A regional education authority equips school technology rooms by public tender. It needs a two-wheeled wooden robot kit that pupils aged 12 and over build in class, steer from a phone by Bluetooth and later program over USB. Pupils have only screwdrivers and pliers, and do no soldering or gluing. The front must open by hand, without tools, to show the drive. Worn parts must be replaceable one by one for five years, from the maker or common trade sources.

The robot runs indoors, on vinyl and short carpet, and sometimes falls off a table. It must drive on whichever way round it lands on its wheels. Kits are kept in the schools' existing trays.

The maker is a teaching-equipment firm with a small moulding press, printers, a router, a laser cutter and assembly benches. Its suppliers offer circuit boards, turned and pressed metal, motors, mouldings and fasteners.

| Need | Target or limit |
|---|---|
| Volume | 2,000 kits a year |
| Size, assembled | at most 90 mm wide, 135 mm high and long |
| Mass with cells | at most 220 g |
| Speed on the level | at least 0.8 m/s |
| Ramp | climbs 1 in 8 |
| Supply | ordinary alkaline cells, 6 V |
| Running time | 1 h at 2.5 W mean draw |
| Free connections for pupils' sensors | at least 6 digital, 3 analogue |
| Fall | 0.7 m onto vinyl, then drives on |
| Storage tray, inside | 270 x 190 x 50 mm |
| Price, without cells | €35 a kit |

# The design

## Staying up on two wheels

The robot must drive whichever way round it lands, so a castor or tail loses: turned over, it points at the ceiling. Active balancing needs a tilt sensor and fast control, and must right itself after each fall. I hang the whole body between the wheels, inside their circle, as a pendulum. The motors swing the body up, and its weight rolls the robot along. Different wheel speeds steer it.

The price is limited push. I estimate a 170 g body with its centre of mass 15.5 mm from the axle. It can react 0.17 x 9.81 x 0.0155 = 0.026 N m. The 1 in 8 ramp asks 0.196 x 9.81 x 0.124 x 0.06 = 0.014 N m from both wheels together, so there is room for rolling losses.

## Fitting the body inside the circle

The gear motors hang can-down beside each other, which puts their mass below the axle and their ends 53 mm from it. The battery box stands behind them, and its far corner also reaches 53 mm. The circuit board lies on a sloping deck above, where the terminal blocks reach 54 mm. The motor leads loop to about 56 mm.

Wheels of 120 mm leave over 3 mm under the leads as drawn at any body angle. At 110 mm the leads would drag. At the 135 mm limit, the same body torque gives a tenth less push. Two 120 mm wheels also lie side by side in the 270 mm tray.

With the battery behind the axle, the body rests about 53° back. I accept that, because the motors fill the space below.

## Motors that any supplier has

At 0.8 m/s a 120 mm wheel turns at 127 rpm. The common yellow TT gear motor, 48 to 1, runs at 230 rpm unloaded and gives 0.02 N m lasting and 0.08 N m stalled. The ramp needs 0.007 N m per wheel. At the full lasting torque, a straight speed line gives 230 x (1 - 0.02/0.08) = 172 rpm, or 1.1 m/s, at 6 V. Under load the cells average about 4.8 V, which leaves 230 x (4.8/6 - 0.02/0.08) = 127 rpm, or barely 0.8 m/s, though the body can react only 0.013 N m per wheel, which leaves 0.92 m/s. A 120 to 1 gearbox would run at about 92 rpm unloaded, or 0.58 m/s, and lose the speed target.

The shaft runs in the housing's plain bores. The wheel stands 8 mm outside the outer one, which therefore carries about 0.83 x 22.4 / 14.2 = 1.3 N from the body's weight in steady rolling. Two M3 screws 17.5 mm apart hold each gearbox to its side plate. A stall loads them with 80 / 17.5 = 4.6 N, or 0.6 MPa on the edge of a 2.5 mm sheet.

Together the motors can give six times what the body reacts. The program must therefore ramp their power, or the body tumbles round.

## One sheet, one cutter

There are fifteen wooden pieces in nine shapes. Moulds for nine shapes would have to be paid for by 2,000 kits a year. Birch plywood is tougher but dearer. I choose 2.5 mm MDF, laser cut, for all of them, which serves the €35 price. The process asks for flat parts, so joints are tabs, slots and hooks. The sheet varies by 0.2 mm, so the slots for tabs and laps have 0.3 mm of play across it. Fits along a tab's length depend only on the cutter and are 0.04 mm tight.

## Giving a thin wheel a deep hub

A single sheet on the shaft's flats would see at least 3 x 80 / (2 x 2.5 x 1.97²) = 12 MPa at stall, too much for the edge of fibreboard. Two 16 mm backing discs glued behind the wheel make the seat 7.2 mm deep, and the pressure falls to 4.3 MPa. A glued washer closes the hub. Its screw clamps it on the shaft's end, so sheet thickness doesn't affect the clamping. The maker glues the hubs, so pupils need no glue.

Six spokes and a ring carry the rim. At 0.75 g/cm³ the wheel weighs about 12 g, where a solid disc would weigh 21 g. Solid wheels would take the robot from 196 to about 214 g and add nothing to the pendulum. Sixty teeth, 1.5 mm deep, form the tread.

## A body closed by one key

Screws at the front would need a tool. Instead, the front plate lays its ears in notches of the side plates, and its lips stop them from spreading. The rear plate is halved into the side plates from below, and two hooks click over their window sills. A flat wooden key passes through both plates and turns 90°. Its grip holds the front plate, and its bit catches 2.4 mm behind the rear plate on each side.

Vibration could turn a plain key back, so its end clicks between two spring fingers cut in the battery plate. They spread about 0.4 mm, a strain of 1.5 x 3.3 x 0.38 / 19.5² = 0.5%.

## Cells, board and leads

Four AAA cells give 6 V. AA cells would add some 46 g and bring the robot to 242 g, over the limit. The bought box has a sliding lid and a switch, which is also the robot's stop.

The 45 x 38 mm board carries a Bluetooth processor module, a USB port and two motor bridges. Each motor has its own resettable fuse, which a jammed motor trips. Headers bring out eight digital pins and four analogue inputs. Half-spent cells can sag to 2.7 V when both motors reverse; the module runs down to 1.7 V.

Six leads, fixed to the motors and the box before delivery, end in the board's screw terminals. The four motor leads pass two notches in the battery plate and rise in the 2 mm gap behind it, out of the key's reach. No lead crosses a turning joint.

## Building and mending

Pupils screw a motor to each side plate, the board to the deck, and the box to the battery plate. A post joins deck and battery plate into a core that stands square while the side plates close on it. The battery plate's longer tab finds its slot before the deck's tabs do. Then come the rear plate, front plate, key, leads and wheels, and last the cells. A wheel comes off with one screw. Turning the key back frees the front plate with the wheels still on.

## Check against the brief

- **Size:** met; 77.4 mm of 90 over the hub screws, 120 mm of 135 high and long.
- **Mass:** met; 196 g of 220 with cells.
- **Speed:** to be tested; at full lasting torque, 1.1 m/s estimated at 6 V, but barely 0.8 m/s at the 4.8 V that the cells average under load. If slower, it needs a lower gear ratio.
- **Ramp:** to be tested; the centre of mass is an estimate, and a wooden rim may slip on smooth vinyl. The centre must be worked out; a slipping rim needs a tyre.
- **Short carpet:** to be tested; if the rims sink until the leads drag, they must be wider.
- **Supply:** met; four AAA cells, 6 V.
- **Running time:** to be tested; alkaline cells average about 1.2 V under such a load, and 2.5 / 4.8 = 0.52 A for an hour is hard on AAA cells and may empty them sooner. AA cells are too heavy, so if the test falls short, I must ask the authority whether rechargeable AAA cells would do.
- **Connections:** met; eight digital for six needed, four analogue for three.
- **Phone and USB:** not shown; the radio module and USB port aren't in the model yet.
- **Fall:** to be tested. Weak places are the side plates, 1.65 to 1.8 mm wide beside the motor screws and 2.55 mm above the deck's tabs, the rear plate's hooks, on arms 2 mm wide, and the wheels' spokes, 7 mm wide at the hub. Each must be worked out for the fall's 1.3 J, and widened if too weak.
- **Driving either way round:** met for rigid parts, 54 mm from the axle against the wheel's 60; the motor leads, at 56 mm, need a tie that isn't in the model yet. Sensors and leads that pupils plug in must stay inside the wheel circle too.
- **Opening and tools:** met; the key turns by hand, and pupils neither solder nor glue. Wear of the fingers is to be tested.
- **Tray:** met only with the robot taken apart; the wheels take 240 x 120 mm, and the tallest unit, a side plate with its motor, is about 32 mm of 50. An assembled robot is too high. Whether pupils may dismantle it after lessons is open until I ask the authority.
- **Spares:** motors, ordered with leads fitted, box and fasteners are trade parts, and wooden pieces can be cut singly, though a wheel is replaced together with its glued hub. Five years' board supply still has to be agreed.
- **Volume:** no moulds needed, but the cutting time for 30,000 pieces a year must be worked out.
- **Price:** not costed, which must come before release; served by one sheet, one cutter and common motors.

Known trade-offs remain. The body swings when speed changes. Without encoders the robot won't hold a straight line by itself. A worn shaft that lets a wheel lean about 3° inward would rub on the foot of the rear plate, where the gap is 1.7 mm; that stays open until the foot is cut back.

design.py (build123d, millimetres) builds the pieces and their assembly, and ends with product, the parts list, where each made piece names the folder of its shop programs. Part 1 of 2:

FILE: design.py
"""Two-wheeled wooden robot kit: a pendulum body that hangs between two laser-cut wheels."""

import math

from build123d import *


# The body's own frame has its origin amid the axle: x along the axle, y toward the battery, z toward the deck.
SHEET = 2.5  # fibreboard of all wooden pieces
PLAY = 0.3  # of a tab or lip in its slot, as the sheet varies by 0.2
TIGHT = 0.04  # of a push fit, which only takes out the rattle: lips, hooks, flats and hub screws do the holding
TILT = 53  # the body hangs back by this angle, as the battery lies behind the axle
RIGHT_TURN, LEFT_TURN = 92, 8

# Wheel
WHEEL_R = 60
TEETH, TOOTH_DEPTH, GAP_TOP, GAP_FOOT = 60, 1.5, 3.2, 2.6
SPOKES = 6
HUB_R, RING_IN, RING_OUT, RIM_IN = 11, 27, 31.5, 52
SPOKE_AT_HUB, SPOKE_AT_RING = 3.5, 4  # half widths
FORK = [(30.5, 5), (36.3, 8.3), (RIM_IN, 9.8)]  # flank of a forked spoke: along it, across it
SLOT_TIP, SLOT_SHOULDER, SLOT_W, SLOT_END_R = 32.5, 38, 7, 3
RING_LAND, RIM_LAND, LAND_ANGLE = 25.2, 50.2, 19  # a low land stands in the outer edge of each window
WASHER_D, WASHER_HOLE = 12, 2.4
BACKING_DISCS, BACKING_D = 2, 16  # glued to the wheel, as the washer is, they make a hub with a blind bore three sheets deep

# Front plate, rear plate and key
INSIDE = 25  # from the middle to a side plate
PLATE_Y = 12  # from the axle to the front and to the rear plate, which pass the motor screws and nuts
PLATE_TOP, PLATE_TOP_X = 18.3, 24.5
EAR_X, LIP = 29.8, 1
UPPER_EAR, LOWER_EAR = (4.2, 12.5), (-25.3, -21.5)
SKIRT_Z, SKIRT_ROOT_X, SKIRT_X = -29.3, 14, 10
KEY_Z, KEY_SLOT_L, KEY_SLOT_W, KEY_SWEEP_R = -9.5, 18.4, 3, 6.5
KEY_W, KEY_NECK = 17.4, 12
GRIP_W, GRIP_TOP, GRIP_L, GRIP_R = 21, 16, 7, 4  # wider than the slot, it stops the key where it can turn
KEY_WAIST = 10.4  # where it turns between the gearboxes
KEY_SPARE, KEY_LAND, KEY_RAMP = 0.2, 14, 0.6  # its bit turns behind the rear plate, with room and ramps for a thick sheet
KEY_BEARING_R = 6.3  # of the rear plate's hole
REAR_PLATE_Z, LAP_Z = (-28, 8), -6  # the rear plate is halved into the side plates from below
BARB, BARB_L = 0.6, 4.5  # its hooks click into the side plates' windows
LEAD_IN = 1  # chamfer at the mouth of a slot

# Side plate
SIDE_FRONT, SIDE_BOTTOM = -15.3, -30
SIDE_REAR, SIDE_WAIST, SIDE_HEEL = 39, (-22, 8), 31  # the cheek beside the battery box
SIDE_TOP, SIDE_TOP_L = 2.7, 36.5  # above and along the deck
SILL_Z = 16
SIDE_WINDOW = [(-7, SILL_Z), (19.5, SILL_Z), (17, 27), (-7, 22)]
AXLE_HOLE = BACKING_D + 2
M3_HOLE, M2_HOLE = 3.2, 2.2

# Deck and battery plate
DECK_Y, DECK_Z, DECK_SLOPE, DECK_L = -11.6, 27.4, 12, 40
DECK_TABS, DECK_TAB_L, TAB_PROUD = (9, 31), 6, 0.5
LEAD_NOTCH_Y, LEAD_NOTCH_L, LEAD_NOTCH_W = 21.5, 11, 3  # for the battery leads
BATTERY_PLATE_Y, BATTERY_PLATE_Z = 19, (-36.5, 19)
BATTERY_TAB_Z, BATTERY_TAB_L, BATTERY_TAB_PROUD = -8.5, 16, 1.5  # it finds its slot before the deck's tabs do
POST_W, POST_TAB_W = 10, 6  # a post ties the battery plate to the deck, so that both stand square while the body is closed
FINGER_W, FINGER_Z = 3.3, (-15.5, 13.5)  # two spring fingers in the battery plate are the key's detent
SEAT_DEPTH, SEAT_MOUTH = 1, 7  # the bit spreads each by 0.36 and clicks into its seat, on flanks of 24 degrees that don't lock
LANE_X, LANE_W, LANE_NOTCH = 17, 5, 4  # the motor leads rise behind the battery plate, out of the key's reach

# TT gear motor, in its own frame: the output shaft is the z axis, the motor lies at -x
BOX_W, BOX_T, BOX_WALL, BOX_NOSE_R = 22.5, 18.8, 1.3, 5
BOX_REAR, BULKHEAD, CRADLE_END, CRADLE_T = -26, -24.4, -37.3, 17
CRADLE_D, COLLAR_D, COLLAR_L = 21.6, 22.4, 5
LUG_X, LUG_W, LUG_T = 14.3, 5.4, 3
MOUNT_X, MOUNT_PITCH = -20.5, 17.5  # the TT motor's standard M3 holes
PEG_D, PEG_H = 4, 2
CASE_SCREW_X, CASE_SCREW_Y, CASE_SCREW_D, CASE_SCREW_L, CASE_SCREW_SEAT = -22.6, 5.4, 2, 13, 17
DOWELS = [(x, side * y) for x, y in ((8, 8), (-7, 9.7)) for side in (-1, 1)]
HOOK_X, HOOK_L, HOOK_W, STRAP_W, STRAP_T = -30.5, 2.2, 5, 9, 0.7
SHAFT_D, SHAFT_FLATS, SHAFT_PILOT, JOURNAL_D = 5.4, 3.7, 1.8, 5  # the TT motor's standard double-flat shaft
SHAFT_OUT, SHAFT_FLATS_L = 9, 8.5  # as far as it stands out of the gearbox, and its flats reach
RUNNING = 0.1  # play of a shaft or gear in the gearbox
MODULE, BACKLASH, SHIFT = 0.5, 0.1, 0.3  # the gear train
MOTOR_TEETH, CROWN_TEETH = 8, 24
STAGES = [(9, 36), (16, 29), (14, 31)]  # pinion and gear of each spur stage: 48 to 1 in all
PIN_D, PIN_X = 2, -MODULE * sum(STAGES[0]) / 2
CROWN_Z = (5.1, 6.6, 7.8, 11.2)  # underside, tooth roots, tooth tips, top of its pinion
IDLER_Z = (8.4, 10.4, 14.5)  # underside, top of the gear, top of its pinion
MIDDLE_Z = (11.3, 12.4, 14.2, 17.4)  # hub, underside, top of the gear, top of its pinion
OUTPUT_Z = (14.6, 17)

# Size 130 motor, in its own frame: the front face at z = 0, the flats across x
CAN_X, CAN_D, CAN_FLATS, CAN_L, CAN_WALL = -25.8, 20, 15, 20, 0.5
NOSE_D, NOSE_L, BUSH_D = 6.2, 1.6, 4
CAP_L, CAP_BOSS_D, CAP_BOSS_L, TONGUE_W, TONGUE_L = 5, 10, 2, 4, 4
CAP_POCKET_X, CAP_POCKET_W, CAP_POCKET_L = 4.6, 2, 2.6
MAGNET_BORE, MAGNET_W, MAGNET_Z = 13.8, 11.6, (-15.5, -3)
ROTOR_D, ROTOR_Z, POLES, POLE_W, SPINDLE_D = 13, (-14, -5), 3, 2, 2
COMMUTATOR_D, COMMUTATOR_Z, VARISTOR_D, VARISTOR_T = 3.6, (-23.9, -17.9), 8, 1
BRUSH_Z, BRUSH_W, BRUSH_T = -22.2, 2, 0.2
TAG_X, TAG_Y = 9.4, 5.6
PINION_Z = (5.6, 10)

# Battery box for four IEC LR03 cells, in its own frame: the cells lie along x, the switch at +x
CASE_L, CASE_W, CASE_H, CASE_WALL, CASE_Z = 62, 49, 15, 1.6, -5.5
CELL_D, CELL_L, CELL_PITCH, CELLS = 10.3, 44.3, 11.1, 4
BAY = (-CASE_L / 2 + CASE_WALL, 19)  # the ends of the cells' room
CONTACT_T, CONTACT_H, LID_T = 0.3, 7, 1.6
CASE_HOLES, CASE_SEAT = (-26, 14), 2
CASE_GAP, CASE_SPACER_D = 2, 6  # between the box and the battery plate, for the motor leads
SWITCH_X, SWITCH_TRAVEL, SWITCH_W, SWITCH_L, SWITCH_H = 25, 3, 5, 11, 5
KNOB_W, KNOB_L, SLIDER_W, SLIDER_L, SLIDER_H = 3.4, 4.8, 4.2, 6.4, 2.4
LEAD_D, LEAD_EXITS, LEAD_EXIT_Z = 1.3, (-19.5, -17), 4  # 26 AWG

# Controller, in its own frame: the origin amid its underside
BOARD_W, BOARD_L, BOARD_T, BOARD_R = 45, 38, 1.6, 2.5
BOARD_Y, SPACER_H, SPACER_D = 19.5, 3, 4
BOARD_HOLES = [(19.3, 15.8), (11.5, -15.8), (-15.7, -0.6)]
TERMINAL_PITCH, TERMINAL_D, TERMINAL_H, TERMINAL_ENTRY, TERMINAL_HOLE = 3.81, 7.2, 10, 3, 1.1
DOVETAIL_Y, DOVETAIL_W, DOVETAIL_T, DOVETAIL_H = 2, 1, 0.4, 4.5  # blocks slide together by it
SUPPLY_TERMINAL, MOTOR_TERMINAL = (-16.9, 10, -90), (-1.6, 14.9, 180)  # x, y, turn
HEADER_PITCH, HEADER_PIN, HEADER_BASE, HEADER_HOLE = 2.54, 0.64, 2.5, 1  # standard 0.1 inch header
POWER_HEADER, ANALOGUE_HEADER, DIGITAL_HEADER = (-20, -6.6, 90), (19.5, -12.2, 90), (18.2, -0.8, 90)
WAYS = 4  # of each terminal block and header
USB_X = 3.2

# Screws
HUB_SCREW_D, HUB_SCREW_L, HUB_SCREW_FLANGE = 2.2, 8, 6
MOTOR_SCREW_L, BOARD_SCREW_L, BOX_SCREW_L = 25, 10, 10
BOX_SCREW_SINK, BOX_SCREW_HEAD, BOX_SCREW_HEAD_H = 6.3, 5.5, 1.65  # ISO 7046 M3

OUTSIDE = INSIDE + SHEET
MOTOR_X = INSIDE - BOX_T
SHAFT_END = BOX_T + SHAFT_OUT
SHAFT_SHOULDER = SHAFT_END - SHAFT_FLATS_L
WHEEL_X = MOTOR_X + SHAFT_END - SHEET  # the screw clamps the washer on the shaft's end, however thick the sheet is
LIP_X = OUTSIDE + PLAY
FINGER_X = (KEY_W - TIGHT) / 2 - SEAT_DEPTH
CELL_Y = [(k - (CELLS - 1) / 2) * CELL_PITCH for k in range(CELLS)]
CELL_Z = CASE_WALL + CELL_D / 2
SWITCH_Z = CASE_H - CASE_WALL - SWITCH_H
SPRING_L = BAY[1] - BAY[0] - 2 * CONTACT_T - CELL_L
BASE = (Align.CENTER, Align.CENTER, Align.MIN)


def polar(radius, angle):
    return radius * math.cos(math.radians(angle)), radius * math.sin(math.radians(angle))


def both_sides(half):
    """A symmetric outline from its right half."""
    return half + [(-x, y) for x, y in reversed(half)]


def on_deck(along, above):
    """A point of the side plate, measured from the deck's upper front edge."""
    point = Vector(along, above).rotate(Axis.Z, DECK_SLOPE)
    return point.X + DECK_Y, point.Y + DECK_Z


def along_deck(y, above):
    """How far from the deck's front edge a plate's face at y passes that level."""
    slope = math.radians(DECK_SLOPE)
    return (y - DECK_Y + above * math.sin(slope)) / math.cos(slope)


def corners(sketch, points):
    return [v for v in sketch.vertices() if any(math.dist((v.X, v.Y), p) < 0.01 for p in points)]


def tab_ends(sketch):
    return [v for v in sketch.vertices() if abs(v.X) > OUTSIDE]


def ways(pitch):
    return [(k - (WAYS - 1) / 2) * pitch for k in range(WAYS)]


def on_board(place, z=BOARD_T):
    return Location((*place[:2], z), (0, 0, place[2]))


def double_flat(diameter, flats):
    with BuildSketch() as section:
        Circle(diameter / 2)
        Rectangle(flats, diameter + 1, mode=Mode.INTERSECT)
    return section.sketch


# ---------------------------------------------------------------- wooden pieces


def wheel_windows():
    """The inner and the outer window between the spoke along x and the next one."""
    step = 360 / SPOKES
    across = lambda points: [tuple(Vector(x, -y).rotate(Axis.Z, step))[:2] for x, y in reversed(points)]
    land = lambda near, far: [polar(far, (step - LAND_ANGLE) / 2), polar(near, (step - LAND_ANGLE) / 2 + 1), polar(near, (step + LAND_ANGLE) / 2 - 1), polar(far, (step + LAND_ANGLE) / 2)]
    with BuildSketch() as inner:
        flank = [(HUB_R - 2, SPOKE_AT_HUB), (RING_IN, SPOKE_AT_RING)]
        Polygon(*flank, polar(RING_OUT, step / 2), *across(flank), align=None)
        Circle(RING_IN, mode=Mode.INTERSECT)
        Circle(HUB_R, mode=Mode.SUBTRACT)
        Polygon(*reversed(land(RING_LAND + 0.3, RING_IN + 0.5)), align=None, mode=Mode.SUBTRACT)
    with BuildSketch() as outer:
        Polygon(*FORK, polar(WHEEL_R, step / 2), *across(FORK), align=None)
        Circle(RIM_IN, mode=Mode.INTERSECT)
        Circle(RING_OUT, mode=Mode.SUBTRACT)
        fillet(outer.vertices().sort_by_distance((0, 0, 0))[-2:], 1)
        with BuildSketch(mode=Mode.SUBTRACT):
            Polygon(*reversed(land(RIM_LAND - 1, RIM_IN + 1)), align=None)
            Circle(RIM_LAND, mode=Mode.SUBTRACT)
    return inner.sketch + outer.sketch


def make_wheel():
    with BuildSketch() as slot:
        Polygon((SLOT_TIP, 0), (SLOT_SHOULDER, -SLOT_W / 2), (RIM_IN, -SLOT_W / 2), (RIM_IN, SLOT_W / 2), (SLOT_SHOULDER, SLOT_W / 2), align=None)
        fillet(slot.vertices().group_by(Axis.X)[-1], SLOT_END_R)
    windows = wheel_windows()
    with BuildPart() as wheel:
        with BuildSketch():
            Circle(WHEEL_R)
            with PolarLocations(WHEEL_R, TEETH):  # the tread
                Polygon((-TOOTH_DEPTH, -GAP_FOOT / 2), (0, -GAP_TOP / 2), (0, GAP_TOP / 2), (-TOOTH_DEPTH, GAP_FOOT / 2), align=None, mode=Mode.SUBTRACT)
            with PolarLocations(0, SPOKES):
                add(windows, mode=Mode.SUBTRACT)
                add(slot.sketch, mode=Mode.SUBTRACT)
            add(double_flat(SHAFT_D - TIGHT, SHAFT_FLATS - TIGHT), mode=Mode.SUBTRACT)  # TT motor shaft
        extrude(amount=SHEET)
    return wheel.part


def make_backing_disc():
    with BuildPart() as disc:
        with BuildSketch():
            Circle(BACKING_D / 2)
            add(double_flat(SHAFT_D - TIGHT, SHAFT_FLATS - TIGHT), mode=Mode.SUBTRACT)  # TT motor shaft
        extrude(amount=SHEET)
    return disc.part


def make_hub_washer():
    with BuildPart() as washer:
        Cylinder(WASHER_D / 2, SHEET, align=BASE)
        Hole(WASHER_HOLE / 2)
    return washer.part


def make_front_plate():
    low, high = LOWER_EAR[1], UPPER_EAR[0]
    ears = [(EAR_X, LOWER_EAR[0]), (EAR_X, low + LIP), (LIP_X, low + LIP), (LIP_X, low), (INSIDE, low),  # their lips catch outside the side plate
            (INSIDE, high), (LIP_X, high), (LIP_X, high - LIP), (EAR_X, high - LIP), (EAR_X, UPPER_EAR[1])]
    with BuildSketch() as key_hole:  # a slot lets the key in, and two quadrants let it turn up to a stop
        Circle(KEY_SWEEP_R)
        with PolarLocations(KEY_SLOT_W / math.sqrt(2), 2, 45):
            Rectangle(KEY_W, KEY_W, rotation=-45, align=Align.MIN, mode=Mode.SUBTRACT)
        Rectangle(KEY_SLOT_W, KEY_SLOT_L)
    with BuildPart() as plate:
        with BuildSketch() as outline:
            Polygon(*both_sides([(SKIRT_X, SKIRT_Z), (SKIRT_ROOT_X, LOWER_EAR[0]), *ears, (PLATE_TOP_X, UPPER_EAR[1]), (PLATE_TOP_X, PLATE_TOP)]), align=None)
            fillet(corners(outline, both_sides([(SKIRT_X, SKIRT_Z), (EAR_X, LOWER_EAR[0])])), 2)
            fillet(corners(outline, both_sides([(PLATE_TOP_X, PLATE_TOP)])), 1)
            with Locations((0, KEY_Z)):
                add(key_hole.sketch, mode=Mode.SUBTRACT)
        extrude(amount=SHEET)
    return plate.part


def make_rear_plate():
    """Like the battery plate it is symmetric and lets the key turn either way, so that no plate can go on the wrong way round."""
    low, high = REAR_PLATE_Z
    barb_x, ledge, tip = OUTSIDE - BARB, SILL_Z + PLAY / 2, SILL_Z + BARB_L
    hook = [(EAR_X, tip), (LIP_X + 0.5, tip), (barb_x, ledge + LEAD_IN), (barb_x, ledge), (LIP_X, ledge), (LIP_X, LAP_Z)]
    slot_end = Vector(KEY_SLOT_W / 2, KEY_SLOT_L / 2)
    flank = polar(KEY_BEARING_R, math.degrees(math.atan2(slot_end.Y, slot_end.X) - math.acos(KEY_BEARING_R / slot_end.length)))
    with BuildPart() as plate:
        with BuildSketch() as outline:
            Polygon(*both_sides([(EAR_X, low), *hook, (INSIDE, LAP_Z), (INSIDE, high)]), align=None)
            fillet(corners(outline, both_sides([(EAR_X, low)])), 2)
            chamfer(corners(outline, both_sides([(INSIDE, high)])), 2 * LEAD_IN)
            with Locations((0, KEY_Z)):  # four flanks, on which the key's ramps climb, run from the slot's ends into its bearing
                Circle(KEY_BEARING_R, mode=Mode.SUBTRACT)
                Polygon(*both_sides([(slot_end.X, -slot_end.Y), (flank[0], -flank[1]), flank, (slot_end.X, slot_end.Y)]), align=None, mode=Mode.SUBTRACT)
        extrude(amount=SHEET)
    return plate.part


def make_key():
    face, step = PLATE_Y + SHEET, (KEY_NECK - KEY_WAIST) / 2
    inner, land = PLATE_Y - PLAY, face + KEY_SPARE
    grip = [(GRIP_TOP / 2, -face - GRIP_L), (GRIP_W / 2, -face - 1), (GRIP_W / 2, -face), (KEY_NECK / 2, -face)]
    waist = [(KEY_NECK / 2, -inner - step), (KEY_WAIST / 2, -inner), (KEY_WAIST / 2, inner), (KEY_NECK / 2, inner + step)]
    bit = [(KEY_NECK / 2, land), (KEY_LAND / 2, land), (KEY_W / 2, land + KEY_RAMP), (KEY_W / 2, BATTERY_PLATE_Y + SHEET)]
    with BuildPart() as key:
        with BuildSketch() as outline:
            Polygon(*both_sides(grip + waist + bit), align=None)
            fillet(outline.vertices().group_by(Axis.Y)[0], GRIP_R)
            chamfer(outline.vertices().group_by(Axis.Y)[-1], LEAD_IN / 2)
        extrude(amount=SHEET)
    return key.part


def make_side_plate():
    front_top = on_deck(along_deck(SIDE_FRONT, SIDE_TOP), SIDE_TOP)
    rear = [(SIDE_HEEL, SIDE_BOTTOM), (SIDE_REAR, SIDE_WAIST[0]), (SIDE_REAR, SIDE_WAIST[1])]
    rear_top = on_deck(SIDE_TOP_L + 1, SIDE_TOP)
    gap, lap_rear = PLAY / 2, PLATE_Y + SHEET + PLAY
    lap = [(PLATE_Y, SIDE_BOTTOM), (PLATE_Y, LAP_Z), (lap_rear, LAP_Z), (lap_rear, SIDE_BOTTOM)]  # for the rear plate
    with BuildPart() as plate:
        with BuildSketch() as outline:
            Polygon((-PLATE_Y, SIDE_BOTTOM), *lap, *rear, rear_top, front_top,
                    (SIDE_FRONT, UPPER_EAR[1] + gap), (-PLATE_Y, UPPER_EAR[1] + gap), (-PLATE_Y, UPPER_EAR[0] - gap), (SIDE_FRONT, UPPER_EAR[0] - gap),
                    (SIDE_FRONT, LOWER_EAR[1] + gap), (-PLATE_Y, LOWER_EAR[1] + gap), align=None)
            fillet(corners(outline, rear), 5)
            chamfer(corners(outline, [lap[0], lap[-1]]), LEAD_IN)
            fillet(corners(outline, [rear_top, (-PLATE_Y, SIDE_BOTTOM)]), 1.5)
            with BuildSketch(mode=Mode.SUBTRACT) as window:
                Polygon(*SIDE_WINDOW, align=None)
                fillet(window.vertices(), 2)
            Circle(AXLE_HOLE / 2, mode=Mode.SUBTRACT)
            SlotCenterPoint((0, PIN_X / 2), (0, PIN_X), PEG_D + PLAY, mode=Mode.SUBTRACT)  # the gearbox's peg
            with Locations((-MOUNT_PITCH / 2, MOUNT_X), (MOUNT_PITCH / 2, MOUNT_X)):  # TT motor holes
                Circle(M3_HOLE / 2, mode=Mode.SUBTRACT)
            with Locations(*[on_deck(along, -SHEET / 2) for along in DECK_TABS]):
                Rectangle(DECK_TAB_L - TIGHT, SHEET + PLAY, rotation=DECK_SLOPE, mode=Mode.SUBTRACT)
            with Locations((BATTERY_PLATE_Y + SHEET / 2, BATTERY_TAB_Z)):
                Rectangle(SHEET + PLAY, BATTERY_TAB_L - TIGHT, mode=Mode.SUBTRACT)
        extrude(amount=SHEET)
    return plate.part


def make_deck():
    post_front, post_rear = along_deck(BATTERY_PLATE_Y, -SHEET), along_deck(BATTERY_PLATE_Y + SHEET, 0)
    with BuildPart() as deck:
        with BuildSketch() as outline:
            Rectangle(2 * INSIDE, DECK_L, align=(Align.CENTER, Align.MIN))
            with Locations(*[(0, along) for along in DECK_TABS]):
                Rectangle(2 * (OUTSIDE + TAB_PROUD), DECK_TAB_L)
            chamfer(tab_ends(outline), TAB_PROUD)
            with Locations((-INSIDE, LEAD_NOTCH_Y)):
                RectangleRounded(2 * LEAD_NOTCH_W, LEAD_NOTCH_L, 1, mode=Mode.SUBTRACT)
            with Locations((0, (post_front + post_rear) / 2)):  # the battery plate's post
                Rectangle(POST_TAB_W - TIGHT, post_rear - post_front + PLAY, mode=Mode.SUBTRACT)
            with Locations(*[(x, y + BOARD_Y) for x, y in BOARD_HOLES]):
                Circle(M2_HOLE / 2, mode=Mode.SUBTRACT)
        extrude(amount=SHEET)
    return deck.part


def make_battery_plate():
    (low, high), (tip, root) = BATTERY_PLATE_Z, FINGER_Z
    shoulder, top = (on_deck(along_deck(BATTERY_PLATE_Y, above), above)[1] for above in (-SHEET, 0))
    post = [(POST_W / 2, high), (POST_W / 2, shoulder), (POST_TAB_W / 2, shoulder), (POST_TAB_W / 2, top)]
    seat = [(FINGER_X + depth, KEY_Z + width / 2) for depth, width in ((0, SEAT_MOUTH), (SEAT_DEPTH, SHEET), (SEAT_DEPTH, -SHEET), (0, -SEAT_MOUTH))]
    finger = [(FINGER_X, root), *seat, (FINGER_X, tip), (FINGER_X + FINGER_W, tip), (FINGER_X + FINGER_W, root)]
    slit_in, slit_out = FINGER_X - SHEET, FINGER_X + FINGER_W + SHEET
    room = [(KEY_SLOT_W, KEY_Z - KEY_SLOT_L / 2 - PLAY), (FINGER_X, tip - SHEET), (slit_out, tip - SHEET), (slit_out, root), *reversed(finger),
            (slit_in, root), (slit_in, KEY_Z + KEY_SLOT_L / 2 + PLAY)]
    with BuildPart() as plate:
        with BuildSketch() as outline:
            with Locations((0, (low + high) / 2)):
                RectangleRounded(2 * INSIDE, high - low, 3)
            with Locations((0, BATTERY_TAB_Z)):
                Rectangle(2 * (OUTSIDE + BATTERY_TAB_PROUD), BATTERY_TAB_L)
            chamfer(tab_ends(outline), LEAD_IN)
            Polygon(*both_sides(post), align=None)
            chamfer(corners(outline, both_sides(post[-1:])), LEAD_IN / 2)
            Polygon(*both_sides(room), align=None, mode=Mode.SUBTRACT)
            fillet(corners(outline, both_sides([post[0], finger[0], finger[-1], (slit_in, root), (slit_out, root), (slit_out, tip - SHEET)])), 1)
            with Locations((-LANE_X, low), (LANE_X, low)):
                SlotOverall(2 * LANE_NOTCH, LANE_W, rotation=90, mode=Mode.SUBTRACT)
            with Locations(*[(0, CASE_Z + x) for x in CASE_HOLES]):
                Circle(M3_HOLE / 2, mode=Mode.SUBTRACT)
        extrude(amount=SHEET)
    return plate.part


# ---------------------------------------------------------------- TT gear motor


def gear_section(teeth, shift):
    """An involute gear with a tooth on the x axis; each flank is one arc."""
    pressure = math.radians(20)
    pitch = MODULE * teeth / 2
    base, root, tip = pitch * math.cos(pressure), pitch - (1.25 - shift) * MODULE, pitch + (0.9 + shift) * MODULE
    involute = lambda angle: math.tan(angle) - angle
    thickness = MODULE * (math.pi / 2 + 2 * shift * math.tan(pressure)) - BACKLASH / 2
    half = lambda r: math.degrees(thickness / (2 * pitch) + involute(pressure) - involute(math.acos(min(base / r, 1))))
    edges = []
    for k in range(teeth):
        at = k * 360 / teeth
        rise, fall = ([polar(r, at + side * half(r)) for r in (root, (root + tip) / 2, tip)] for side in (-1, 1))
        edges += [Edge.make_three_point_arc(*rise), Edge.make_line(rise[2], fall[2]), Edge.make_three_point_arc(*fall[::-1]),
                  Edge.make_line(fall[0], polar(root, at + 360 / teeth - half(root)))]
    return Face(Wire(edges))


def gear(teeth, shift, z0, z1):
    with BuildPart() as toothed:
        extrude(gear_section(teeth, shift).moved(Location((0, 0, z0))), amount=z1 - z0, dir=(0, 0, 1))
    return toothed.part


def gearbox_shell():
    """Both halves of the housing as one."""
    middle, nose = BOX_T / 2, BOX_W / 2
    along_motor = lambda x: Plane((x, 0, middle), x_dir=(0, 0, 1), z_dir=(-1, 0, 0))
    mounts = [(MOUNT_X, side * MOUNT_PITCH / 2) for side in (-1, 1)]
    with BuildPart() as shell:
        with Locations(((BOX_REAR + nose) / 2, 0)):
            Box(nose - BOX_REAR, BOX_W, BOX_T, align=BASE)
        fillet(shell.edges().filter_by(Axis.Z).group_by(Axis.X)[-1], BOX_NOSE_R)
        with BuildSketch(Plane.XY.offset(BOX_WALL)) as room:
            with Locations(((BULKHEAD + nose - BOX_WALL) / 2, 0)):
                Rectangle(nose - BOX_WALL - BULKHEAD, BOX_W - 2 * BOX_WALL)
            fillet(room.vertices().group_by(Axis.X)[-1], BOX_NOSE_R - BOX_WALL)
            with Locations(*mounts, (CASE_SCREW_X, -CASE_SCREW_Y), (CASE_SCREW_X, CASE_SCREW_Y)):
                Circle(2.3, mode=Mode.SUBTRACT)
            with Locations(*[(BULKHEAD + 1, y) for x, y in mounts]):
                Rectangle(4, 4, mode=Mode.SUBTRACT)
            with Locations(*DOWELS):
                Circle(1.3, mode=Mode.SUBTRACT)
        extrude(amount=BOX_T - 2 * BOX_WALL, mode=Mode.SUBTRACT)
        extrude(along_motor(BOX_REAR) * double_flat(CRADLE_D, CRADLE_T), amount=BOX_REAR - CRADLE_END)
        extrude(along_motor(CRADLE_END + COLLAR_L) * double_flat(COLLAR_D, CRADLE_T), amount=COLLAR_L)
        with Locations((HOOK_X, 0, middle)):
            Box(HOOK_L, HOOK_W, CRADLE_T + 2 * STRAP_T)
        extrude(along_motor(CAN_X) * double_flat(CAN_D, CAN_FLATS), amount=CAN_L, mode=Mode.SUBTRACT)
        with BuildSketch(along_motor(BULKHEAD)):
            Circle(NOSE_D / 2)
        extrude(amount=BULKHEAD - CAN_X, mode=Mode.SUBTRACT)
        with BuildSketch(Plane.XY.offset(middle - LUG_T / 2)):
            with Locations((nose, 0)):
                Rectangle(LUG_X + LUG_W / 2 - nose, LUG_W, align=(Align.MIN, Align.CENTER))
            with Locations((LUG_X, 0)):
                Circle(1.5, mode=Mode.SUBTRACT)
        extrude(amount=LUG_T)
        with Locations(*mounts):
            Hole(M3_HOLE / 2)
    return shell.part


def make_gearbox_base():
    with BuildPart() as base:
        add(gearbox_shell())
        split(bisect_by=Plane.XY.offset(BOX_T / 2), keep=Keep.BOTTOM)
        with Locations((0, 0, BOX_WALL)):  # the output shaft's inner bearing
            Cylinder(4, IDLER_Z[0] - RUNNING - BOX_WALL, align=BASE)
        with Locations((PIN_X, 0, BOX_WALL)):
            Cylinder(2, CROWN_Z[0] - RUNNING - BOX_WALL, align=BASE)
        with Locations(*[(x, y, BOX_T / 2) for x, y in DOWELS]):
            Cylinder(0.7, 1.5, align=BASE)
        Hole((JOURNAL_D + RUNNING) / 2, BOX_T)
        with Locations((PIN_X, 0, BOX_WALL / 2)):
            Cylinder(PIN_D / 2, BOX_T, align=BASE, mode=Mode.SUBTRACT)
        with Locations(*[(CASE_SCREW_X, side * CASE_SCREW_Y, 2) for side in (-1, 1)]):
            Cylinder(CASE_SCREW_D / 2, BOX_T, align=BASE, mode=Mode.SUBTRACT)
    return base.part


def make_gearbox_cover():
    with BuildPart() as cover:
        add(gearbox_shell())
        split(bisect_by=Plane.XY.offset(BOX_T / 2), keep=Keep.TOP)
        with Locations((0, 0, BOX_T)):  # the output shaft's outer bearing
            Cylinder(4.5, 0.4, align=BASE)
        with Locations((PIN_X, 0, BOX_T)):
            Cylinder(PEG_D / 2, PEG_H, align=BASE)
        Hole((SHAFT_D + RUNNING) / 2)
        with Locations((PIN_X, 0)):
            Cylinder(PIN_D / 2, BOX_T, align=BASE, mode=Mode.SUBTRACT)
        with Locations(*[(x, y, BOX_T / 2) for x, y in DOWELS]):
            Cylinder(0.7, 1.8, align=BASE, mode=Mode.SUBTRACT)
        with Locations(*[(CASE_SCREW_X, side * CASE_SCREW_Y, BOX_T) for side in (-1, 1)]):
            CounterBoreHole(CASE_SCREW_D / 2 + 0.1, 1.85, BOX_T - CASE_SCREW_SEAT)
    return cover.part


def make_gear_pin():
    with BuildPart() as pin:
        with Locations((0, 0, BOX_WALL / 2)):
            Cylinder(PIN_D / 2, BOX_T - BOX_WALL / 2, align=BASE)
    return pin.part


def make_crown_gear():
    under, roots, tips, top = CROWN_Z
    inner, outer = MODULE * CROWN_TEETH / 2 - 0.2, MODULE * CROWN_TEETH / 2 + 0.9
    with BuildPart() as tooth:
        with BuildSketch(Plane.YZ.offset(inner)):
            Polygon((-0.5, roots), (0.5, roots), (0.1, tips), (-0.1, tips), align=None)
        extrude(amount=outer - inner - 0.05)
    with BuildPart() as crown:
        with Locations((0, 0, under)):
            Cylinder(outer, roots - under, align=BASE)
        with PolarLocations(0, CROWN_TEETH):
            add(tooth.part)
        add(gear(STAGES[0][0], SHIFT, roots, top))
        Hole((PIN_D + RUNNING) / 2, BOX_T)
    return crown.part


def make_idler_gear():
    under, step, top = IDLER_Z
    with BuildPart() as idler:
        add(gear(STAGES[0][1], -SHIFT, under, step))
        add(gear(STAGES[1][0], SHIFT, step, top))
        Hole((JOURNAL_D + RUNNING) / 2, BOX_T)
    return idler.part


def make_middle_gear():
    hub, under, step, top = MIDDLE_Z
    with BuildPart() as middle:
        with Locations((0, 0, hub)):
            Cylinder(2, under - hub, align=BASE)
        add(gear(STAGES[1][1], -SHIFT, under, step))
        add(gear(STAGES[2][0], SHIFT, step, top))
        Hole((PIN_D + RUNNING) / 2, BOX_T)
    return middle.part


def make_output_shaft():
    under, top = OUTPUT_Z
    with BuildPart() as shaft:
        Cylinder(JOURNAL_D / 2, under, align=BASE)
        add(gear(STAGES[2][1], -SHIFT, under, top))
        with Locations((0, 0, top)):
            Cylinder(3.5, BOX_T - BOX_WALL - RUNNING - top, align=BASE)  # thrust collar
            Cylinder(SHAFT_D / 2, SHAFT_SHOULDER - top, align=BASE)
        extrude(Plane.XY.offset(SHAFT_SHOULDER) * double_flat(SHAFT_D, SHAFT_FLATS), amount=SHAFT_END - SHAFT_SHOULDER)
        chamfer(shaft.faces().sort_by(Axis.Z)[-1].edges(), 0.3)
        with Locations((0, 0, SHAFT_END)):
            Hole(SHAFT_PILOT / 2, HUB_SCREW_L)
    return shaft.part


def make_motor_strap():
    end, start = CAN_X - CAN_L - CAP_L, HOOK_X + 3
    with BuildPart() as strap:
        with BuildSketch(Plane.XZ) as outline:
            with Locations(((end - STRAP_T + start) / 2, BOX_T / 2)):
                Rectangle(start - end + STRAP_T, CRADLE_T + 2 * STRAP_T)
            fillet(outline.vertices().group_by(Axis.X)[0], 2 + STRAP_T)
            with Locations((end, BOX_T / 2)):
                RectangleRounded(2 * CAN_L, CRADLE_T, 2, align=(Align.MIN, Align.CENTER), mode=Mode.SUBTRACT)
        extrude(amount=STRAP_W / 2, both=True)
        with BuildSketch(Plane((end, 0, BOX_T / 2), z_dir=(-1, 0, 0))):  # an eye round the rear bearing
            Circle(CAP_BOSS_D / 2 + 1.4)
        extrude(amount=STRAP_T)
        with BuildSketch(Plane((end, 0, BOX_T / 2), z_dir=(-1, 0, 0))):
            Circle(CAP_BOSS_D / 2 + 0.1)
        extrude(amount=STRAP_T, mode=Mode.SUBTRACT)
        with Locations((HOOK_X, 0, BOX_T / 2)):
            Box(HOOK_L, HOOK_W + 0.2, 2 * BOX_T, mode=Mode.SUBTRACT)
    return strap.part


def make_motor_can():
    with BuildPart() as can:
        extrude(double_flat(CAN_D, CAN_FLATS), amount=-CAN_L - TONGUE_L)
        Cylinder(NOSE_D / 2, NOSE_L, align=BASE)
        extrude(Plane.XY.offset(-CAN_WALL) * double_flat(CAN_D - 2 * CAN_WALL, CAN_FLATS - 2 * CAN_WALL), amount=-2 * CAN_L, mode=Mode.SUBTRACT)
        Hole(BUSH_D / 2)
        with BuildSketch(Plane.XY.offset(-CAN_L)):  # two tongues stay, and are crimped onto the end cap
            Rectangle(2 * CAN_D, 2 * CAN_D)
            Rectangle(TONGUE_W, 2 * CAN_D, mode=Mode.SUBTRACT)
        extrude(amount=-TONGUE_L, mode=Mode.SUBTRACT)
        with Locations(*[(side * (TONGUE_W / 2 + 0.3), 0, -CAN_L) for side in (-1, 1)]):
            Box(0.6, 2 * CAN_D, 3.6, mode=Mode.SUBTRACT)
    return can.part


def make_motor_bush():
    with BuildPart() as bush:
        with Locations((0, 0, -CAN_WALL)):
            Cylinder(BUSH_D / 2, NOSE_L + CAN_WALL, align=BASE)
        Hole((SPINDLE_D + 0.04) / 2)
    return bush.part


def make_motor_magnet():
    with BuildPart() as magnet:
        with BuildSketch(Plane.XY.offset(MAGNET_Z[0])):
            Circle(CAN_D / 2 - CAN_WALL)
            Circle(MAGNET_BORE / 2, mode=Mode.SUBTRACT)
            Rectangle(MAGNET_W, CAN_D, align=(Align.CENTER, Align.MIN), mode=Mode.INTERSECT)
        extrude(amount=MAGNET_Z[1] - MAGNET_Z[0])
    return magnet.part


def brush_section():
    half = COMMUTATOR_D / 2 - 0.03
    with BuildSketch() as section:
        path = [(-3, half), (2, half), (5, TAG_Y - BRUSH_T / 2), (TAG_X, TAG_Y - BRUSH_T / 2)]
        Polygon(*path, *[(x, y + BRUSH_T) for x, y in reversed(path)], align=None)
    return section.sketch


def make_motor_brush():
    with BuildPart() as brush:
        extrude(brush_section(), amount=BRUSH_W / 2, both=True)
    return brush.part


def make_motor_end_cap():
    with BuildPart() as cap:
        extrude(Plane.XY.offset(-CAN_L) * double_flat(CAN_D, CAN_FLATS), amount=-CAP_L)
        fillet(cap.faces().sort_by(Axis.Z)[0].edges(), 0.8)
        with BuildSketch(Plane.XY.offset(-CAN_L)):  # beds for the can's tongues
            Rectangle(TONGUE_W, 2 * CAN_D)
            Circle(CAN_D / 2 - CAN_WALL, mode=Mode.SUBTRACT)
        extrude(amount=-TONGUE_L, mode=Mode.SUBTRACT)
        with BuildSketch(Plane.XY.offset(-CAN_L - 1)):  # pockets beside the tongues
            with GridLocations(2 * CAP_POCKET_X, 0, 2, 1):
                Rectangle(CAP_POCKET_W, 2 * CAN_D)
            Circle(CAN_D / 2 - CAN_WALL, mode=Mode.SUBTRACT)
        extrude(amount=-CAP_POCKET_L, mode=Mode.SUBTRACT)
        with Locations((0, 0, -CAN_L - CAP_L - CAP_BOSS_L)):
            Cylinder(CAP_BOSS_D / 2, CAP_BOSS_L, align=BASE)
        extrude(Plane.XY.offset(-CAN_L) * double_flat(CAN_D - 3, CAN_FLATS - 3), amount=1 - CAP_L, mode=Mode.SUBTRACT)
        Hole((SPINDLE_D + 0.04) / 2)
        with Locations(*[(CAN_FLATS / 2, side * TAG_Y, BRUSH_Z) for side in (-1, 1)]):
            Box(5, BRUSH_T, BRUSH_W, mode=Mode.SUBTRACT)
    return cap.part


def make_motor_rotor():
    with BuildPart() as rotor:
        with BuildSketch(Plane.XY.offset(ROTOR_Z[0])):
            Circle(ROTOR_D / 2)
            Circle(ROTOR_D / 2 - 0.9, mode=Mode.SUBTRACT)
            with PolarLocations(ROTOR_D / 2, POLES, start_angle=180 / POLES):
                Rectangle(4, 2, mode=Mode.SUBTRACT)
            with PolarLocations(ROTOR_D / 4, POLES):
                Rectangle(ROTOR_D / 2 - 1, POLE_W)
            Circle(2)
        extrude(amount=ROTOR_Z[1] - ROTOR_Z[0])
        with Locations((0, 0, -CAN_L - CAP_L - CAP_BOSS_L)):
            Cylinder(SPINDLE_D / 2, CAN_L + CAP_L + CAP_BOSS_L + PINION_Z[1], align=BASE)
        with Locations((0, 0, ROTOR_Z[1])):  # thrust sleeve
            Cylinder(1.5, -ROTOR_Z[1] - CAN_WALL - RUNNING, align=BASE)
    return rotor.part


def make_motor_winding():
    stack = ROTOR_Z[1] - ROTOR_Z[0]
    with BuildPart() as coil:
        with BuildSketch(Plane.YZ.offset(2.1)):
            with Locations((0, sum(ROTOR_Z) / 2)):
                RectangleRounded(POLE_W + 3.6, stack + 3.6, 1.8)
                Rectangle(POLE_W, stack, mode=Mode.SUBTRACT)
        extrude(amount=2.7)
    with BuildPart() as winding:
        with PolarLocations(0, POLES):
            add(coil.part)
        with BuildSketch(Plane.XY.offset(COMMUTATOR_Z[1])):  # the coils' ends, wound round the spindle to the commutator
            Circle(2.6)
            Circle(SPINDLE_D / 2, mode=Mode.SUBTRACT)
        extrude(amount=ROTOR_Z[0] - COMMUTATOR_Z[1] - 1.4)
    return winding.part


def make_motor_commutator():
    with BuildPart() as commutator:
        with Locations((0, 0, COMMUTATOR_Z[0])):
            Cylinder(COMMUTATOR_D / 2, COMMUTATOR_Z[1] - COMMUTATOR_Z[0], align=BASE)
        Hole(SPINDLE_D / 2, 2 * CAN_L)
    return commutator.part


def make_motor_varistor():
    with BuildPart() as ring:
        with Locations((0, 0, COMMUTATOR_Z[1] - VARISTOR_T)):
            Cylinder(VARISTOR_D / 2, VARISTOR_T, align=BASE)
        Hole(COMMUTATOR_D / 2, 2 * CAN_L)
    return ring.part


def make_motor_pinion():
    with BuildPart() as pinion:
        add(gear(MOTOR_TEETH, 0, *PINION_Z))
        Hole(SPINDLE_D / 2, CAN_L)
    return pinion.part


# ---------------------------------------------------------------- battery box


def lid_tail(play):
    """The lid's dovetail, from the lower end to the switch's compartment."""
    with BuildPart() as tail:
        with BuildSketch(Plane((-CASE_L / 2, 0, CASE_H), x_dir=(0, 1, 0), z_dir=(1, 0, 0))):
            Polygon(*both_sides([(CASE_W / 2 - 1 - play, -LID_T), (CASE_W / 2 - 2 - play, 0)]), align=None)
        extrude(amount=CASE_L / 2 + BAY[1])
    return tail.part


def make_battery_case():
    inside = CELLS * CELL_PITCH + 0.2
    with BuildPart() as case:
        Box(CASE_L, CASE_W, CASE_H, align=BASE)
        fillet(case.edges().filter_by(Axis.Z), 1.5)
        with Locations((sum(BAY) / 2, 0, CASE_WALL)):
            Box(BAY[1] - BAY[0], inside, CASE_H, align=BASE, mode=Mode.SUBTRACT)
        with Locations(*[(sum(BAY) / 2, side * CELL_PITCH, CASE_WALL) for side in (-1, 0, 1)]):  # ribs part the cells
            Box(CELL_L - 14, CELL_PITCH - CELL_D - 0.3, CELL_D / 2 + 0.5, align=BASE)
        with Locations((SWITCH_X, 0, CASE_WALL)):  # the switch's compartment
            Box(CASE_L - 2 * SWITCH_X - 2 * CASE_WALL + 1, inside, CASE_H - 2 * CASE_WALL, align=BASE, mode=Mode.SUBTRACT)
        add(lid_tail(0), mode=Mode.SUBTRACT)
        with Locations((SWITCH_X, 0, SWITCH_Z - 0.8)):  # the switch's cradle
            Box(SWITCH_W + 2, SWITCH_L + 2, SWITCH_H + 0.8, align=BASE)
            Box(SWITCH_W, SWITCH_L - 2, SWITCH_H, align=BASE, mode=Mode.SUBTRACT)
        with Locations((SWITCH_X, 0, SWITCH_Z)):
            Box(SWITCH_W, SWITCH_L, SWITCH_H, align=BASE, mode=Mode.SUBTRACT)
            Box(KNOB_W + 0.2, KNOB_L + SWITCH_TRAVEL, CASE_H, align=BASE, mode=Mode.SUBTRACT)
        with Locations(*[(x, 0, CASE_WALL) for x in CASE_HOLES]):
            Cylinder(3.5, CASE_SEAT - CASE_WALL, align=BASE)
        with Locations(*[(x, 0, CASE_SEAT) for x in CASE_HOLES]):
            CounterSinkHole(M3_HOLE / 2, BOX_SCREW_SINK / 2, counter_sink_angle=90)  # ISO 7046 M3
        with Locations(*[Location((CASE_L / 2, y, LEAD_EXIT_Z), (0, 90, 0)) for y in LEAD_EXITS],
                       *[Location((BAY[1] + 1, y, CELL_Z), (0, 90, 0)) for y in (CELL_Y[0], CELL_Y[-1])]):
            Cylinder(LEAD_D / 2 + 0.2, 4, mode=Mode.SUBTRACT)
    return case.part


def make_battery_lid():
    with BuildPart() as lid:
        add(lid_tail(0.05))
        with Locations(*[(6 + 2 * k - CASE_L / 2, 0, CASE_H) for k in range(5)]):  # grip for the thumb
            Box(0.8, 20, 1, mode=Mode.SUBTRACT)
    return lid.part


def make_switch_body():
    with BuildPart() as switch:
        with Locations((SWITCH_X, 0, SWITCH_Z)):
            Box(SWITCH_W, SWITCH_L, SWITCH_H, align=BASE)
        with Locations((SWITCH_X, 0, SWITCH_Z + 2)):
            Box(SLIDER_W + RUNNING, SLIDER_L + SWITCH_TRAVEL, SLIDER_H + RUNNING, align=BASE, mode=Mode.SUBTRACT)
            Box(KNOB_W + 0.2, KNOB_L + SWITCH_TRAVEL, SWITCH_H, align=BASE, mode=Mode.SUBTRACT)
        with Locations(*[(SWITCH_X, y, SWITCH_Z - 3) for y in (-3, 0)]):  # solder tags
            Box(1.2, 0.4, 3, align=BASE)
    return switch.part


def make_switch_knob():
    with BuildPart() as knob:
        with Locations((SWITCH_X, -SWITCH_TRAVEL / 2, SWITCH_Z + 2)):
            Box(SLIDER_W, SLIDER_L, SLIDER_H, align=BASE)
            Box(KNOB_W, KNOB_L, CASE_H - SWITCH_Z - 0.3, align=BASE)
        with Locations((SWITCH_X, -SWITCH_TRAVEL / 2, CASE_H + 1.7)):  # a groove for the fingernail
            Box(KNOB_W + 1, 1, 1.2, mode=Mode.SUBTRACT)
    return knob.part


def contact(cells, spring):
    """A plate on z = 0 across one or two cells, the first of which may bear on a conical spring."""
    wire, reach = 0.5, SPRING_L + 0.3
    with BuildPart() as plate:
        with Locations(((cells - 1) * CELL_PITCH / 2, 0)):
            Box((cells - 1) * CELL_PITCH + 8.4, CONTACT_H, CONTACT_T, align=BASE)
        if spring:
            high = reach - wire / 2 - 0.1
            with BuildLine():
                coil = Helix(pitch=high / 3, height=high, radius=3, center=(0, 0, CONTACT_T + 0.1), cone_angle=-20)
            with BuildSketch(Plane(coil @ 0, z_dir=coil % 0)):
                Circle(wire / 2)
            sweep(path=coil, is_frenet=True)
    return plate.part


def make_battery_link():
    return contact(2, True)


def make_minus_contact():
    return contact(1, True)


def make_plus_contact():
    return contact(1, False)


def make_cell():
    with BuildPart() as cell:
        Cylinder(CELL_D / 2, CELL_L - 1.2, align=BASE)
        chamfer(cell.edges().filter_by(GeomType.CIRCLE), 0.4)
        Cylinder(1.85, CELL_L, align=BASE)
    return cell.part


# ---------------------------------------------------------------- controller


def header_grid(rows):
    return [(x, (k - (rows - 1) / 2) * HEADER_PITCH) for x in ways(HEADER_PITCH) for k in range(rows)]


def board_drills():
    """The holes of the terminal blocks and headers: centres and diameter."""
    groups = [(place, [(x, 0) for x in ways(TERMINAL_PITCH)], TERMINAL_HOLE) for place in (SUPPLY_TERMINAL, MOTOR_TERMINAL)]
    groups += [(place, header_grid(rows), HEADER_HOLE) for place, rows in ((POWER_HEADER, 1), (ANALOGUE_HEADER, 1), (DIGITAL_HEADER, 2))]
    return [([(on_board(place, 0) * Pos(*pin)).position for pin in pins], hole) for place, pins, hole in groups]


def make_controller():
    with BuildPart() as board:
        with BuildSketch():
            RectangleRounded(BOARD_W, BOARD_L, BOARD_R)
            for centres, hole in [(BOARD_HOLES, M2_HOLE), *board_drills()]:
                with Locations(*centres):
                    Circle(hole / 2, mode=Mode.SUBTRACT)
        extrude(amount=BOARD_T)
    return board.part


def make_terminal_housing():
    """The wires enter from -y."""
    half, poles = TERMINAL_D / 2, ways(TERMINAL_PITCH)
    with BuildPart() as housing:
        with BuildSketch(Plane.YZ):
            Polygon((-half, 0), (half, 0), (half, 4), (half - 1, TERMINAL_H), (1.2 - half, TERMINAL_H), (-half, 6), align=None)
        extrude(amount=WAYS * TERMINAL_PITCH / 2, both=True)
        with Locations(*[(x, -0.9, TERMINAL_ENTRY) for x in poles]):
            Box(2.8, TERMINAL_D - 1.8, 3.6, mode=Mode.SUBTRACT)
        with Locations(*[(x, 0, TERMINAL_ENTRY) for x in poles]):
            Cylinder(1.4, TERMINAL_H, align=BASE, mode=Mode.SUBTRACT)
        with Locations(*[(x, 0, 0) for x in poles]):
            Hole(0.45, TERMINAL_ENTRY)
        with Locations(*[(x, half, 3.7) for x in poles]):  # test windows in the back, which show the clamps
            Box(1.8, TERMINAL_D / 2, 2, mode=Mode.SUBTRACT)
        for side, mode in ((-1, Mode.ADD), (1, Mode.SUBTRACT)):  # a rib at one end and its groove at the other
            with Locations((side * WAYS * TERMINAL_PITCH / 2, DOVETAIL_Y)):
                Box(2 * DOVETAIL_T, DOVETAIL_W, DOVETAIL_H, align=BASE, mode=mode)
    return housing.part


def make_terminal_clamp():
    with BuildPart() as clamp:
        with Locations((0, 0, TERMINAL_ENTRY)):
            Box(2.8, 3.6, 3.6)
            Box(1.9, 3.6, LEAD_D + 0.1, mode=Mode.SUBTRACT)
        with Locations((0, 0, TERMINAL_ENTRY + 1.8)):  # its screw
            Cylinder(1.3, 4.2, align=BASE)
        with Locations((0, 0, TERMINAL_ENTRY + 6)):
            Box(0.5, 3, 1.4, mode=Mode.SUBTRACT)
        with Locations((0, 0, -3.3)):  # its solder pin
            Cylinder(0.45, 3.3 + TERMINAL_ENTRY - 1.8, align=BASE)
    return clamp.part


def make_header_base(rows=1):
    with BuildPart() as base:
        with BuildSketch():
            with Locations(*header_grid(rows)):
                RectangleRounded(HEADER_PITCH, HEADER_PITCH, 0.4)
                Rectangle(HEADER_PIN - 0.02, HEADER_PIN - 0.02, mode=Mode.SUBTRACT)
        extrude(amount=HEADER_BASE)
    return base.part


def make_header_pin():
    with BuildPart() as pin:
        with Locations((0, 0, -3)):
            Box(HEADER_PIN, HEADER_PIN, 11.5, align=BASE)
        chamfer(pin.edges().filter_by(Plane.XY), 0.15)
    return pin.part


# ---------------------------------------------------------------- fasteners


def pan_screw(diameter, length, head, high, flange=0):
    with BuildPart() as screw:
        Cylinder(head / 2, high, align=BASE)
        fillet(screw.edges().sort_by(Axis.Z)[-1], 0.52 * high)
        if flange:
            Cylinder(flange / 2, 0.6, align=BASE)
        with Locations((0, 0, -length)):
            Cylinder(diameter / 2, length, align=BASE)
        chamfer(screw.edges().sort_by(Axis.Z)[0], 0.12 * diameter)
        with Locations((0, 0, high)):  # cross recess
            Box(0.5 * head, 0.12 * head, 1.2 * high, mode=Mode.SUBTRACT)
            Box(0.12 * head, 0.5 * head, 1.2 * high, mode=Mode.SUBTRACT)
    return screw.part


def nut(diameter, flats, high):
    with BuildPart() as hexagon:
        with BuildSketch():
            RegularPolygon(flats / 2, 6, major_radius=False)
            Circle(diameter / 2, mode=Mode.SUBTRACT)
        extrude(amount=high)
    return hexagon.part

def make_hub_screw():
    return pan_screw(HUB_SCREW_D, HUB_SCREW_L, 4.6, 2.2, HUB_SCREW_FLANGE)


def make_gearbox_screw():
    return pan_screw(CASE_SCREW_D, CASE_SCREW_L, 3.5, 1.5)


def make_motor_screw():
    return pan_screw(3, MOTOR_SCREW_L, 5.6, 2.4)


def make_board_screw():
    return pan_screw(2, BOARD_SCREW_L, 4, 1.6)


def make_box_screw():
    rim = (BOX_SCREW_SINK - BOX_SCREW_HEAD) / 2
    with BuildPart() as screw:
        with BuildSketch(Plane.XZ):
            Polygon((0, 0), (0, -BOX_SCREW_L), (1.5, -BOX_SCREW_L), (1.5, -BOX_SCREW_HEAD_H), (BOX_SCREW_HEAD / 2, -rim), (BOX_SCREW_HEAD / 2, 0), align=None)
        revolve()
        Box(3, 0.7, 2.4, mode=Mode.SUBTRACT)  # cross recess
        Box(0.7, 3, 2.4, mode=Mode.SUBTRACT)
    return screw.part


def make_m3_nut():
    return nut(3, 5.5, 2.4)


def make_m2_nut():
    return nut(2, 4, 1.6)


def make_spacer():
    with BuildPart() as spacer:
        Cylinder(SPACER_D / 2, SPACER_H, align=BASE)
        Hole(M2_HOLE / 2)
    return spacer.part


def make_box_spacer():
    with BuildPart() as spacer:
        Cylinder(CASE_SPACER_D / 2, CASE_GAP, align=BASE)
        Hole(M3_HOLE / 2)
    return spacer.part


# ---------------------------------------------------------------- places

BODY = Location((0, 0, WHEEL_R), (-TILT, 0, 0))
DECK = BODY * Location((0, DECK_Y, DECK_Z), (DECK_SLOPE, 0, 0))
BOARD = DECK * Pos(0, BOARD_Y, SPACER_H)
BATTERY = BODY * Plane((0, BATTERY_PLATE_Y + SHEET + CASE_GAP, CASE_Z), x_dir=(0, 0, 1), z_dir=(0, 1, 0)).location
GEARBOXES = [BODY * Plane((side * MOTOR_X, 0, 0), x_dir=(0, 0, 1), z_dir=(side, 0, 0)).location for side in (-1, 1)]  # left, right
MOTORS = [box * Plane((CAN_X, 0, BOX_T / 2), x_dir=(0, 0, 1), z_dir=(1, 0, 0)).location for box in GEARBOXES]


def train(turn):
    """The angles of output shaft, middle gear, idler gear, crown gear and rotor with their teeth in mesh."""
    (first, idler_teeth), (second, middle_teeth), (third, output_teeth) = STAGES
    middle = 180 / third - (turn - 180) * output_teeth / third
    idler = 180 + 180 / second - middle * middle_teeth / second
    crown = 180 / first - (idler - 180) * idler_teeth / first
    return turn, middle, idler, crown, 180 / MOTOR_TEETH - (crown - 180) * CROWN_TEETH / MOTOR_TEETH


def across(y):
    """A plate square to the body's y axis, with its rear face there."""
    return BODY * Plane.XZ.offset(-y).location


def in_bay(cell, upper, inward=0):
    """At the upper or lower end of a cell's bed, with z along the cell and x toward the next one."""
    way = -1 if upper else 1
    return BATTERY * Plane((BAY[upper] + way * inward, CELL_Y[cell], CELL_Z), x_dir=(0, 1, 0), z_dir=(way, 0, 0)).location


def at(frame, x=0, y=0, z=0):
    return [round(v, 3) for v in (frame * Pos(x, y, z)).position]


def toward(frame, x, y, z):
    return [round(v, 6) for v in (frame * Pos(x, y, z)).position - frame.position]


if __name__ == "__main__":
    trains = [train(LEFT_TURN), train(RIGHT_TURN)]
    shafts = [box * Rot(Z=turns[0]) for box, turns in zip(GEARBOXES, trains)]
    rotors = [motor * Rot(Z=turns[4]) for motor, turns in zip(MOTORS, trains)]
    mounts = [box * Pos(MOUNT_X, side * MOUNT_PITCH / 2) for box in GEARBOXES for side in (-1, 1)]
    terminals = [BOARD * on_board(place) for place in (SUPPLY_TERMINAL, MOTOR_TERMINAL)]
    posts = [BOARD * Pos(x, y) for x, y in BOARD_HOLES]

    wheel, disc, washer, side_plate = make_wheel(), make_backing_disc(), make_hub_washer(), make_side_plate()
    base, cover, case_screw, pin, strap = make_gearbox_base(), make_gearbox_cover(), make_gearbox_screw(), make_gear_pin(), make_motor_strap()
    crown, idler, middle, shaft = make_crown_gear(), make_idler_gear(), make_middle_gear(), make_output_shaft()
    can, bush, magnet, cap, brush = make_motor_can(), make_motor_bush(), make_motor_magnet(), make_motor_end_cap(), make_motor_brush()
    rotor, winding, commutator, varistor, pinion = make_motor_rotor(), make_motor_winding(), make_motor_commutator(), make_motor_varistor(), make_motor_pinion()
    link, cell, housing, clamp = make_battery_link(), make_cell(), make_terminal_housing(), make_terminal_clamp()
    header, header_pin, digital_pin = make_header_base(), make_header_pin(), make_header_pin()
    hub_screw, motor_screw, board_screw, box_screw = make_hub_screw(), make_motor_screw(), make_board_screw(), make_box_screw()
    m3_nut, m2_nut, spacer, box_spacer = make_m3_nut(), make_m2_nut(), make_spacer(), make_box_spacer()

    assembly = Compound(children=[
        *[BODY * Plane.YZ.offset(x).location * side_plate for x in (-OUTSIDE, INSIDE)],  # Side plate
        across(-PLATE_Y) * make_front_plate(),  # Front plate-1
        across(PLATE_Y + SHEET) * make_rear_plate(),  # Rear plate-1
        across(BATTERY_PLATE_Y + SHEET) * make_battery_plate(),  # Battery plate-1
        DECK * Pos(Z=-SHEET) * make_deck(),  # Deck-1
        BODY * Pos(Z=KEY_Z - SHEET / 2) * make_key(),  # Key-1
        *[place * Pos(Z=WHEEL_X - MOTOR_X) * wheel for place in shafts],  # Wheel
        *[place * Pos(Z=WHEEL_X - MOTOR_X - (BACKING_DISCS - k) * SHEET) * disc for place in shafts for k in range(BACKING_DISCS)],  # Backing disc
        *[place * Pos(Z=WHEEL_X + SHEET - MOTOR_X) * washer for place in shafts],  # Hub washer
        *[place * Pos(Z=WHEEL_X + 2 * SHEET - MOTOR_X) * hub_screw for place in shafts],  # Hub screw
        *[place * base for place in GEARBOXES],  # Gearbox base
        *[place * cover for place in GEARBOXES],  # Gearbox cover
        *[place * Pos(CASE_SCREW_X, side * CASE_SCREW_Y, CASE_SCREW_SEAT) * case_screw for place in GEARBOXES for side in (-1, 1)],  # Gearbox screw
        *[place * Pos(X=PIN_X) * pin for place in GEARBOXES],  # Gear pin
        *[place * shaft for place in shafts],  # Output shaft
        *[place * Pos(X=PIN_X) * Rot(Z=turns[1]) * middle for place, turns in zip(GEARBOXES, trains)],  # Middle gear
        *[place * Rot(Z=turns[2]) * idler for place, turns in zip(GEARBOXES, trains)],  # Idler gear
        *[place * Pos(X=PIN_X) * Rot(Z=turns[3]) * crown for place, turns in zip(GEARBOXES, trains)],  # Crown gear
        *[place * strap for place in GEARBOXES],  # Motor strap
        *[place * can for place in MOTORS],  # Motor can
        *[place * bush for place in MOTORS],  # Motor bush
        *[place * Rot(Z=turn) * magnet for place in MOTORS for turn in (0, 180)],  # Motor magnet
        *[place * cap for place in MOTORS],  # Motor end cap
        *[place * Pos(Z=BRUSH_Z) * Rot(X=turn) * brush for place in MOTORS for turn in (0, 180)],  # Motor brush
        *[place * rotor for place in rotors],  # Motor rotor
        *[place * winding for place in rotors],  # Motor winding
        *[place * commutator for place in rotors],  # Motor commutator
        *[place * varistor for place in rotors],  # Motor varistor
        *[place * pinion for place in rotors],  # Motor pinion
        *[place * Pos(Z=BOX_T + SHEET) * motor_screw for place in mounts],  # Motor screw, nylon patch
        *[place * Rot(X=180) * m3_nut for place in mounts],  # Motor nut
        BATTERY * make_battery_case(),  # Battery case-1
        BATTERY * make_battery_lid(),  # Battery lid-1
        BATTERY * make_switch_body(),  # Power switch-1
        BATTERY * make_switch_knob(),  # Switch knob-1
        in_bay(0, True) * make_plus_contact(),  # Plus contact-1
        *[in_bay(k, k % 2) * link for k in range(CELLS - 1)],  # Battery link
        in_bay(CELLS - 1, True) * make_minus_contact(),  # Minus contact-1
        *[in_bay(k, k % 2, CONTACT_T + SPRING_L) * cell for k in range(CELLS)],  # Cell
        *[BATTERY * Pos(x, 0, CASE_SEAT) * box_screw for x in CASE_HOLES],  # Box screw
        *[BATTERY * Pos(x, 0, -CASE_GAP) * box_spacer for x in CASE_HOLES],  # Box spacer
        *[BATTERY * Pos(x, 0, -CASE_GAP - SHEET) * Rot(X=180) * m3_nut for x in CASE_HOLES],  # Box nut
        BOARD * make_controller(),  # Controller-1
        *[place * housing for place in terminals],  # Terminal block
        *[place * Pos(X=x) * clamp for place in terminals for x in ways(TERMINAL_PITCH)],  # Terminal clamp
        BOARD * on_board(POWER_HEADER) * header,  # Power header-1
        BOARD * on_board(ANALOGUE_HEADER) * header,  # Analogue header-1
        *[BOARD * on_board(place) * Pos(x, y) * header_pin for place in (POWER_HEADER, ANALOGUE_HEADER) for x, y in header_grid(1)],  # Header pin
        BOARD * on_board(DIGITAL_HEADER) * make_header_base(2),  # Digital header-1
        *[BOARD * on_board(DIGITAL_HEADER) * Pos(x, y) * digital_pin for x, y in header_grid(2)],  # Digital pin
        *[place * Pos(Z=-SPACER_H) * spacer for place in posts],  # Spacer
        *[place * Pos(Z=BOARD_T) * board_screw for place in posts],  # Board screw, nylon patch
        *[place * Pos(Z=-SPACER_H - SHEET) * Rot(X=180) * m2_nut for place in posts],  # Board nut
    ])
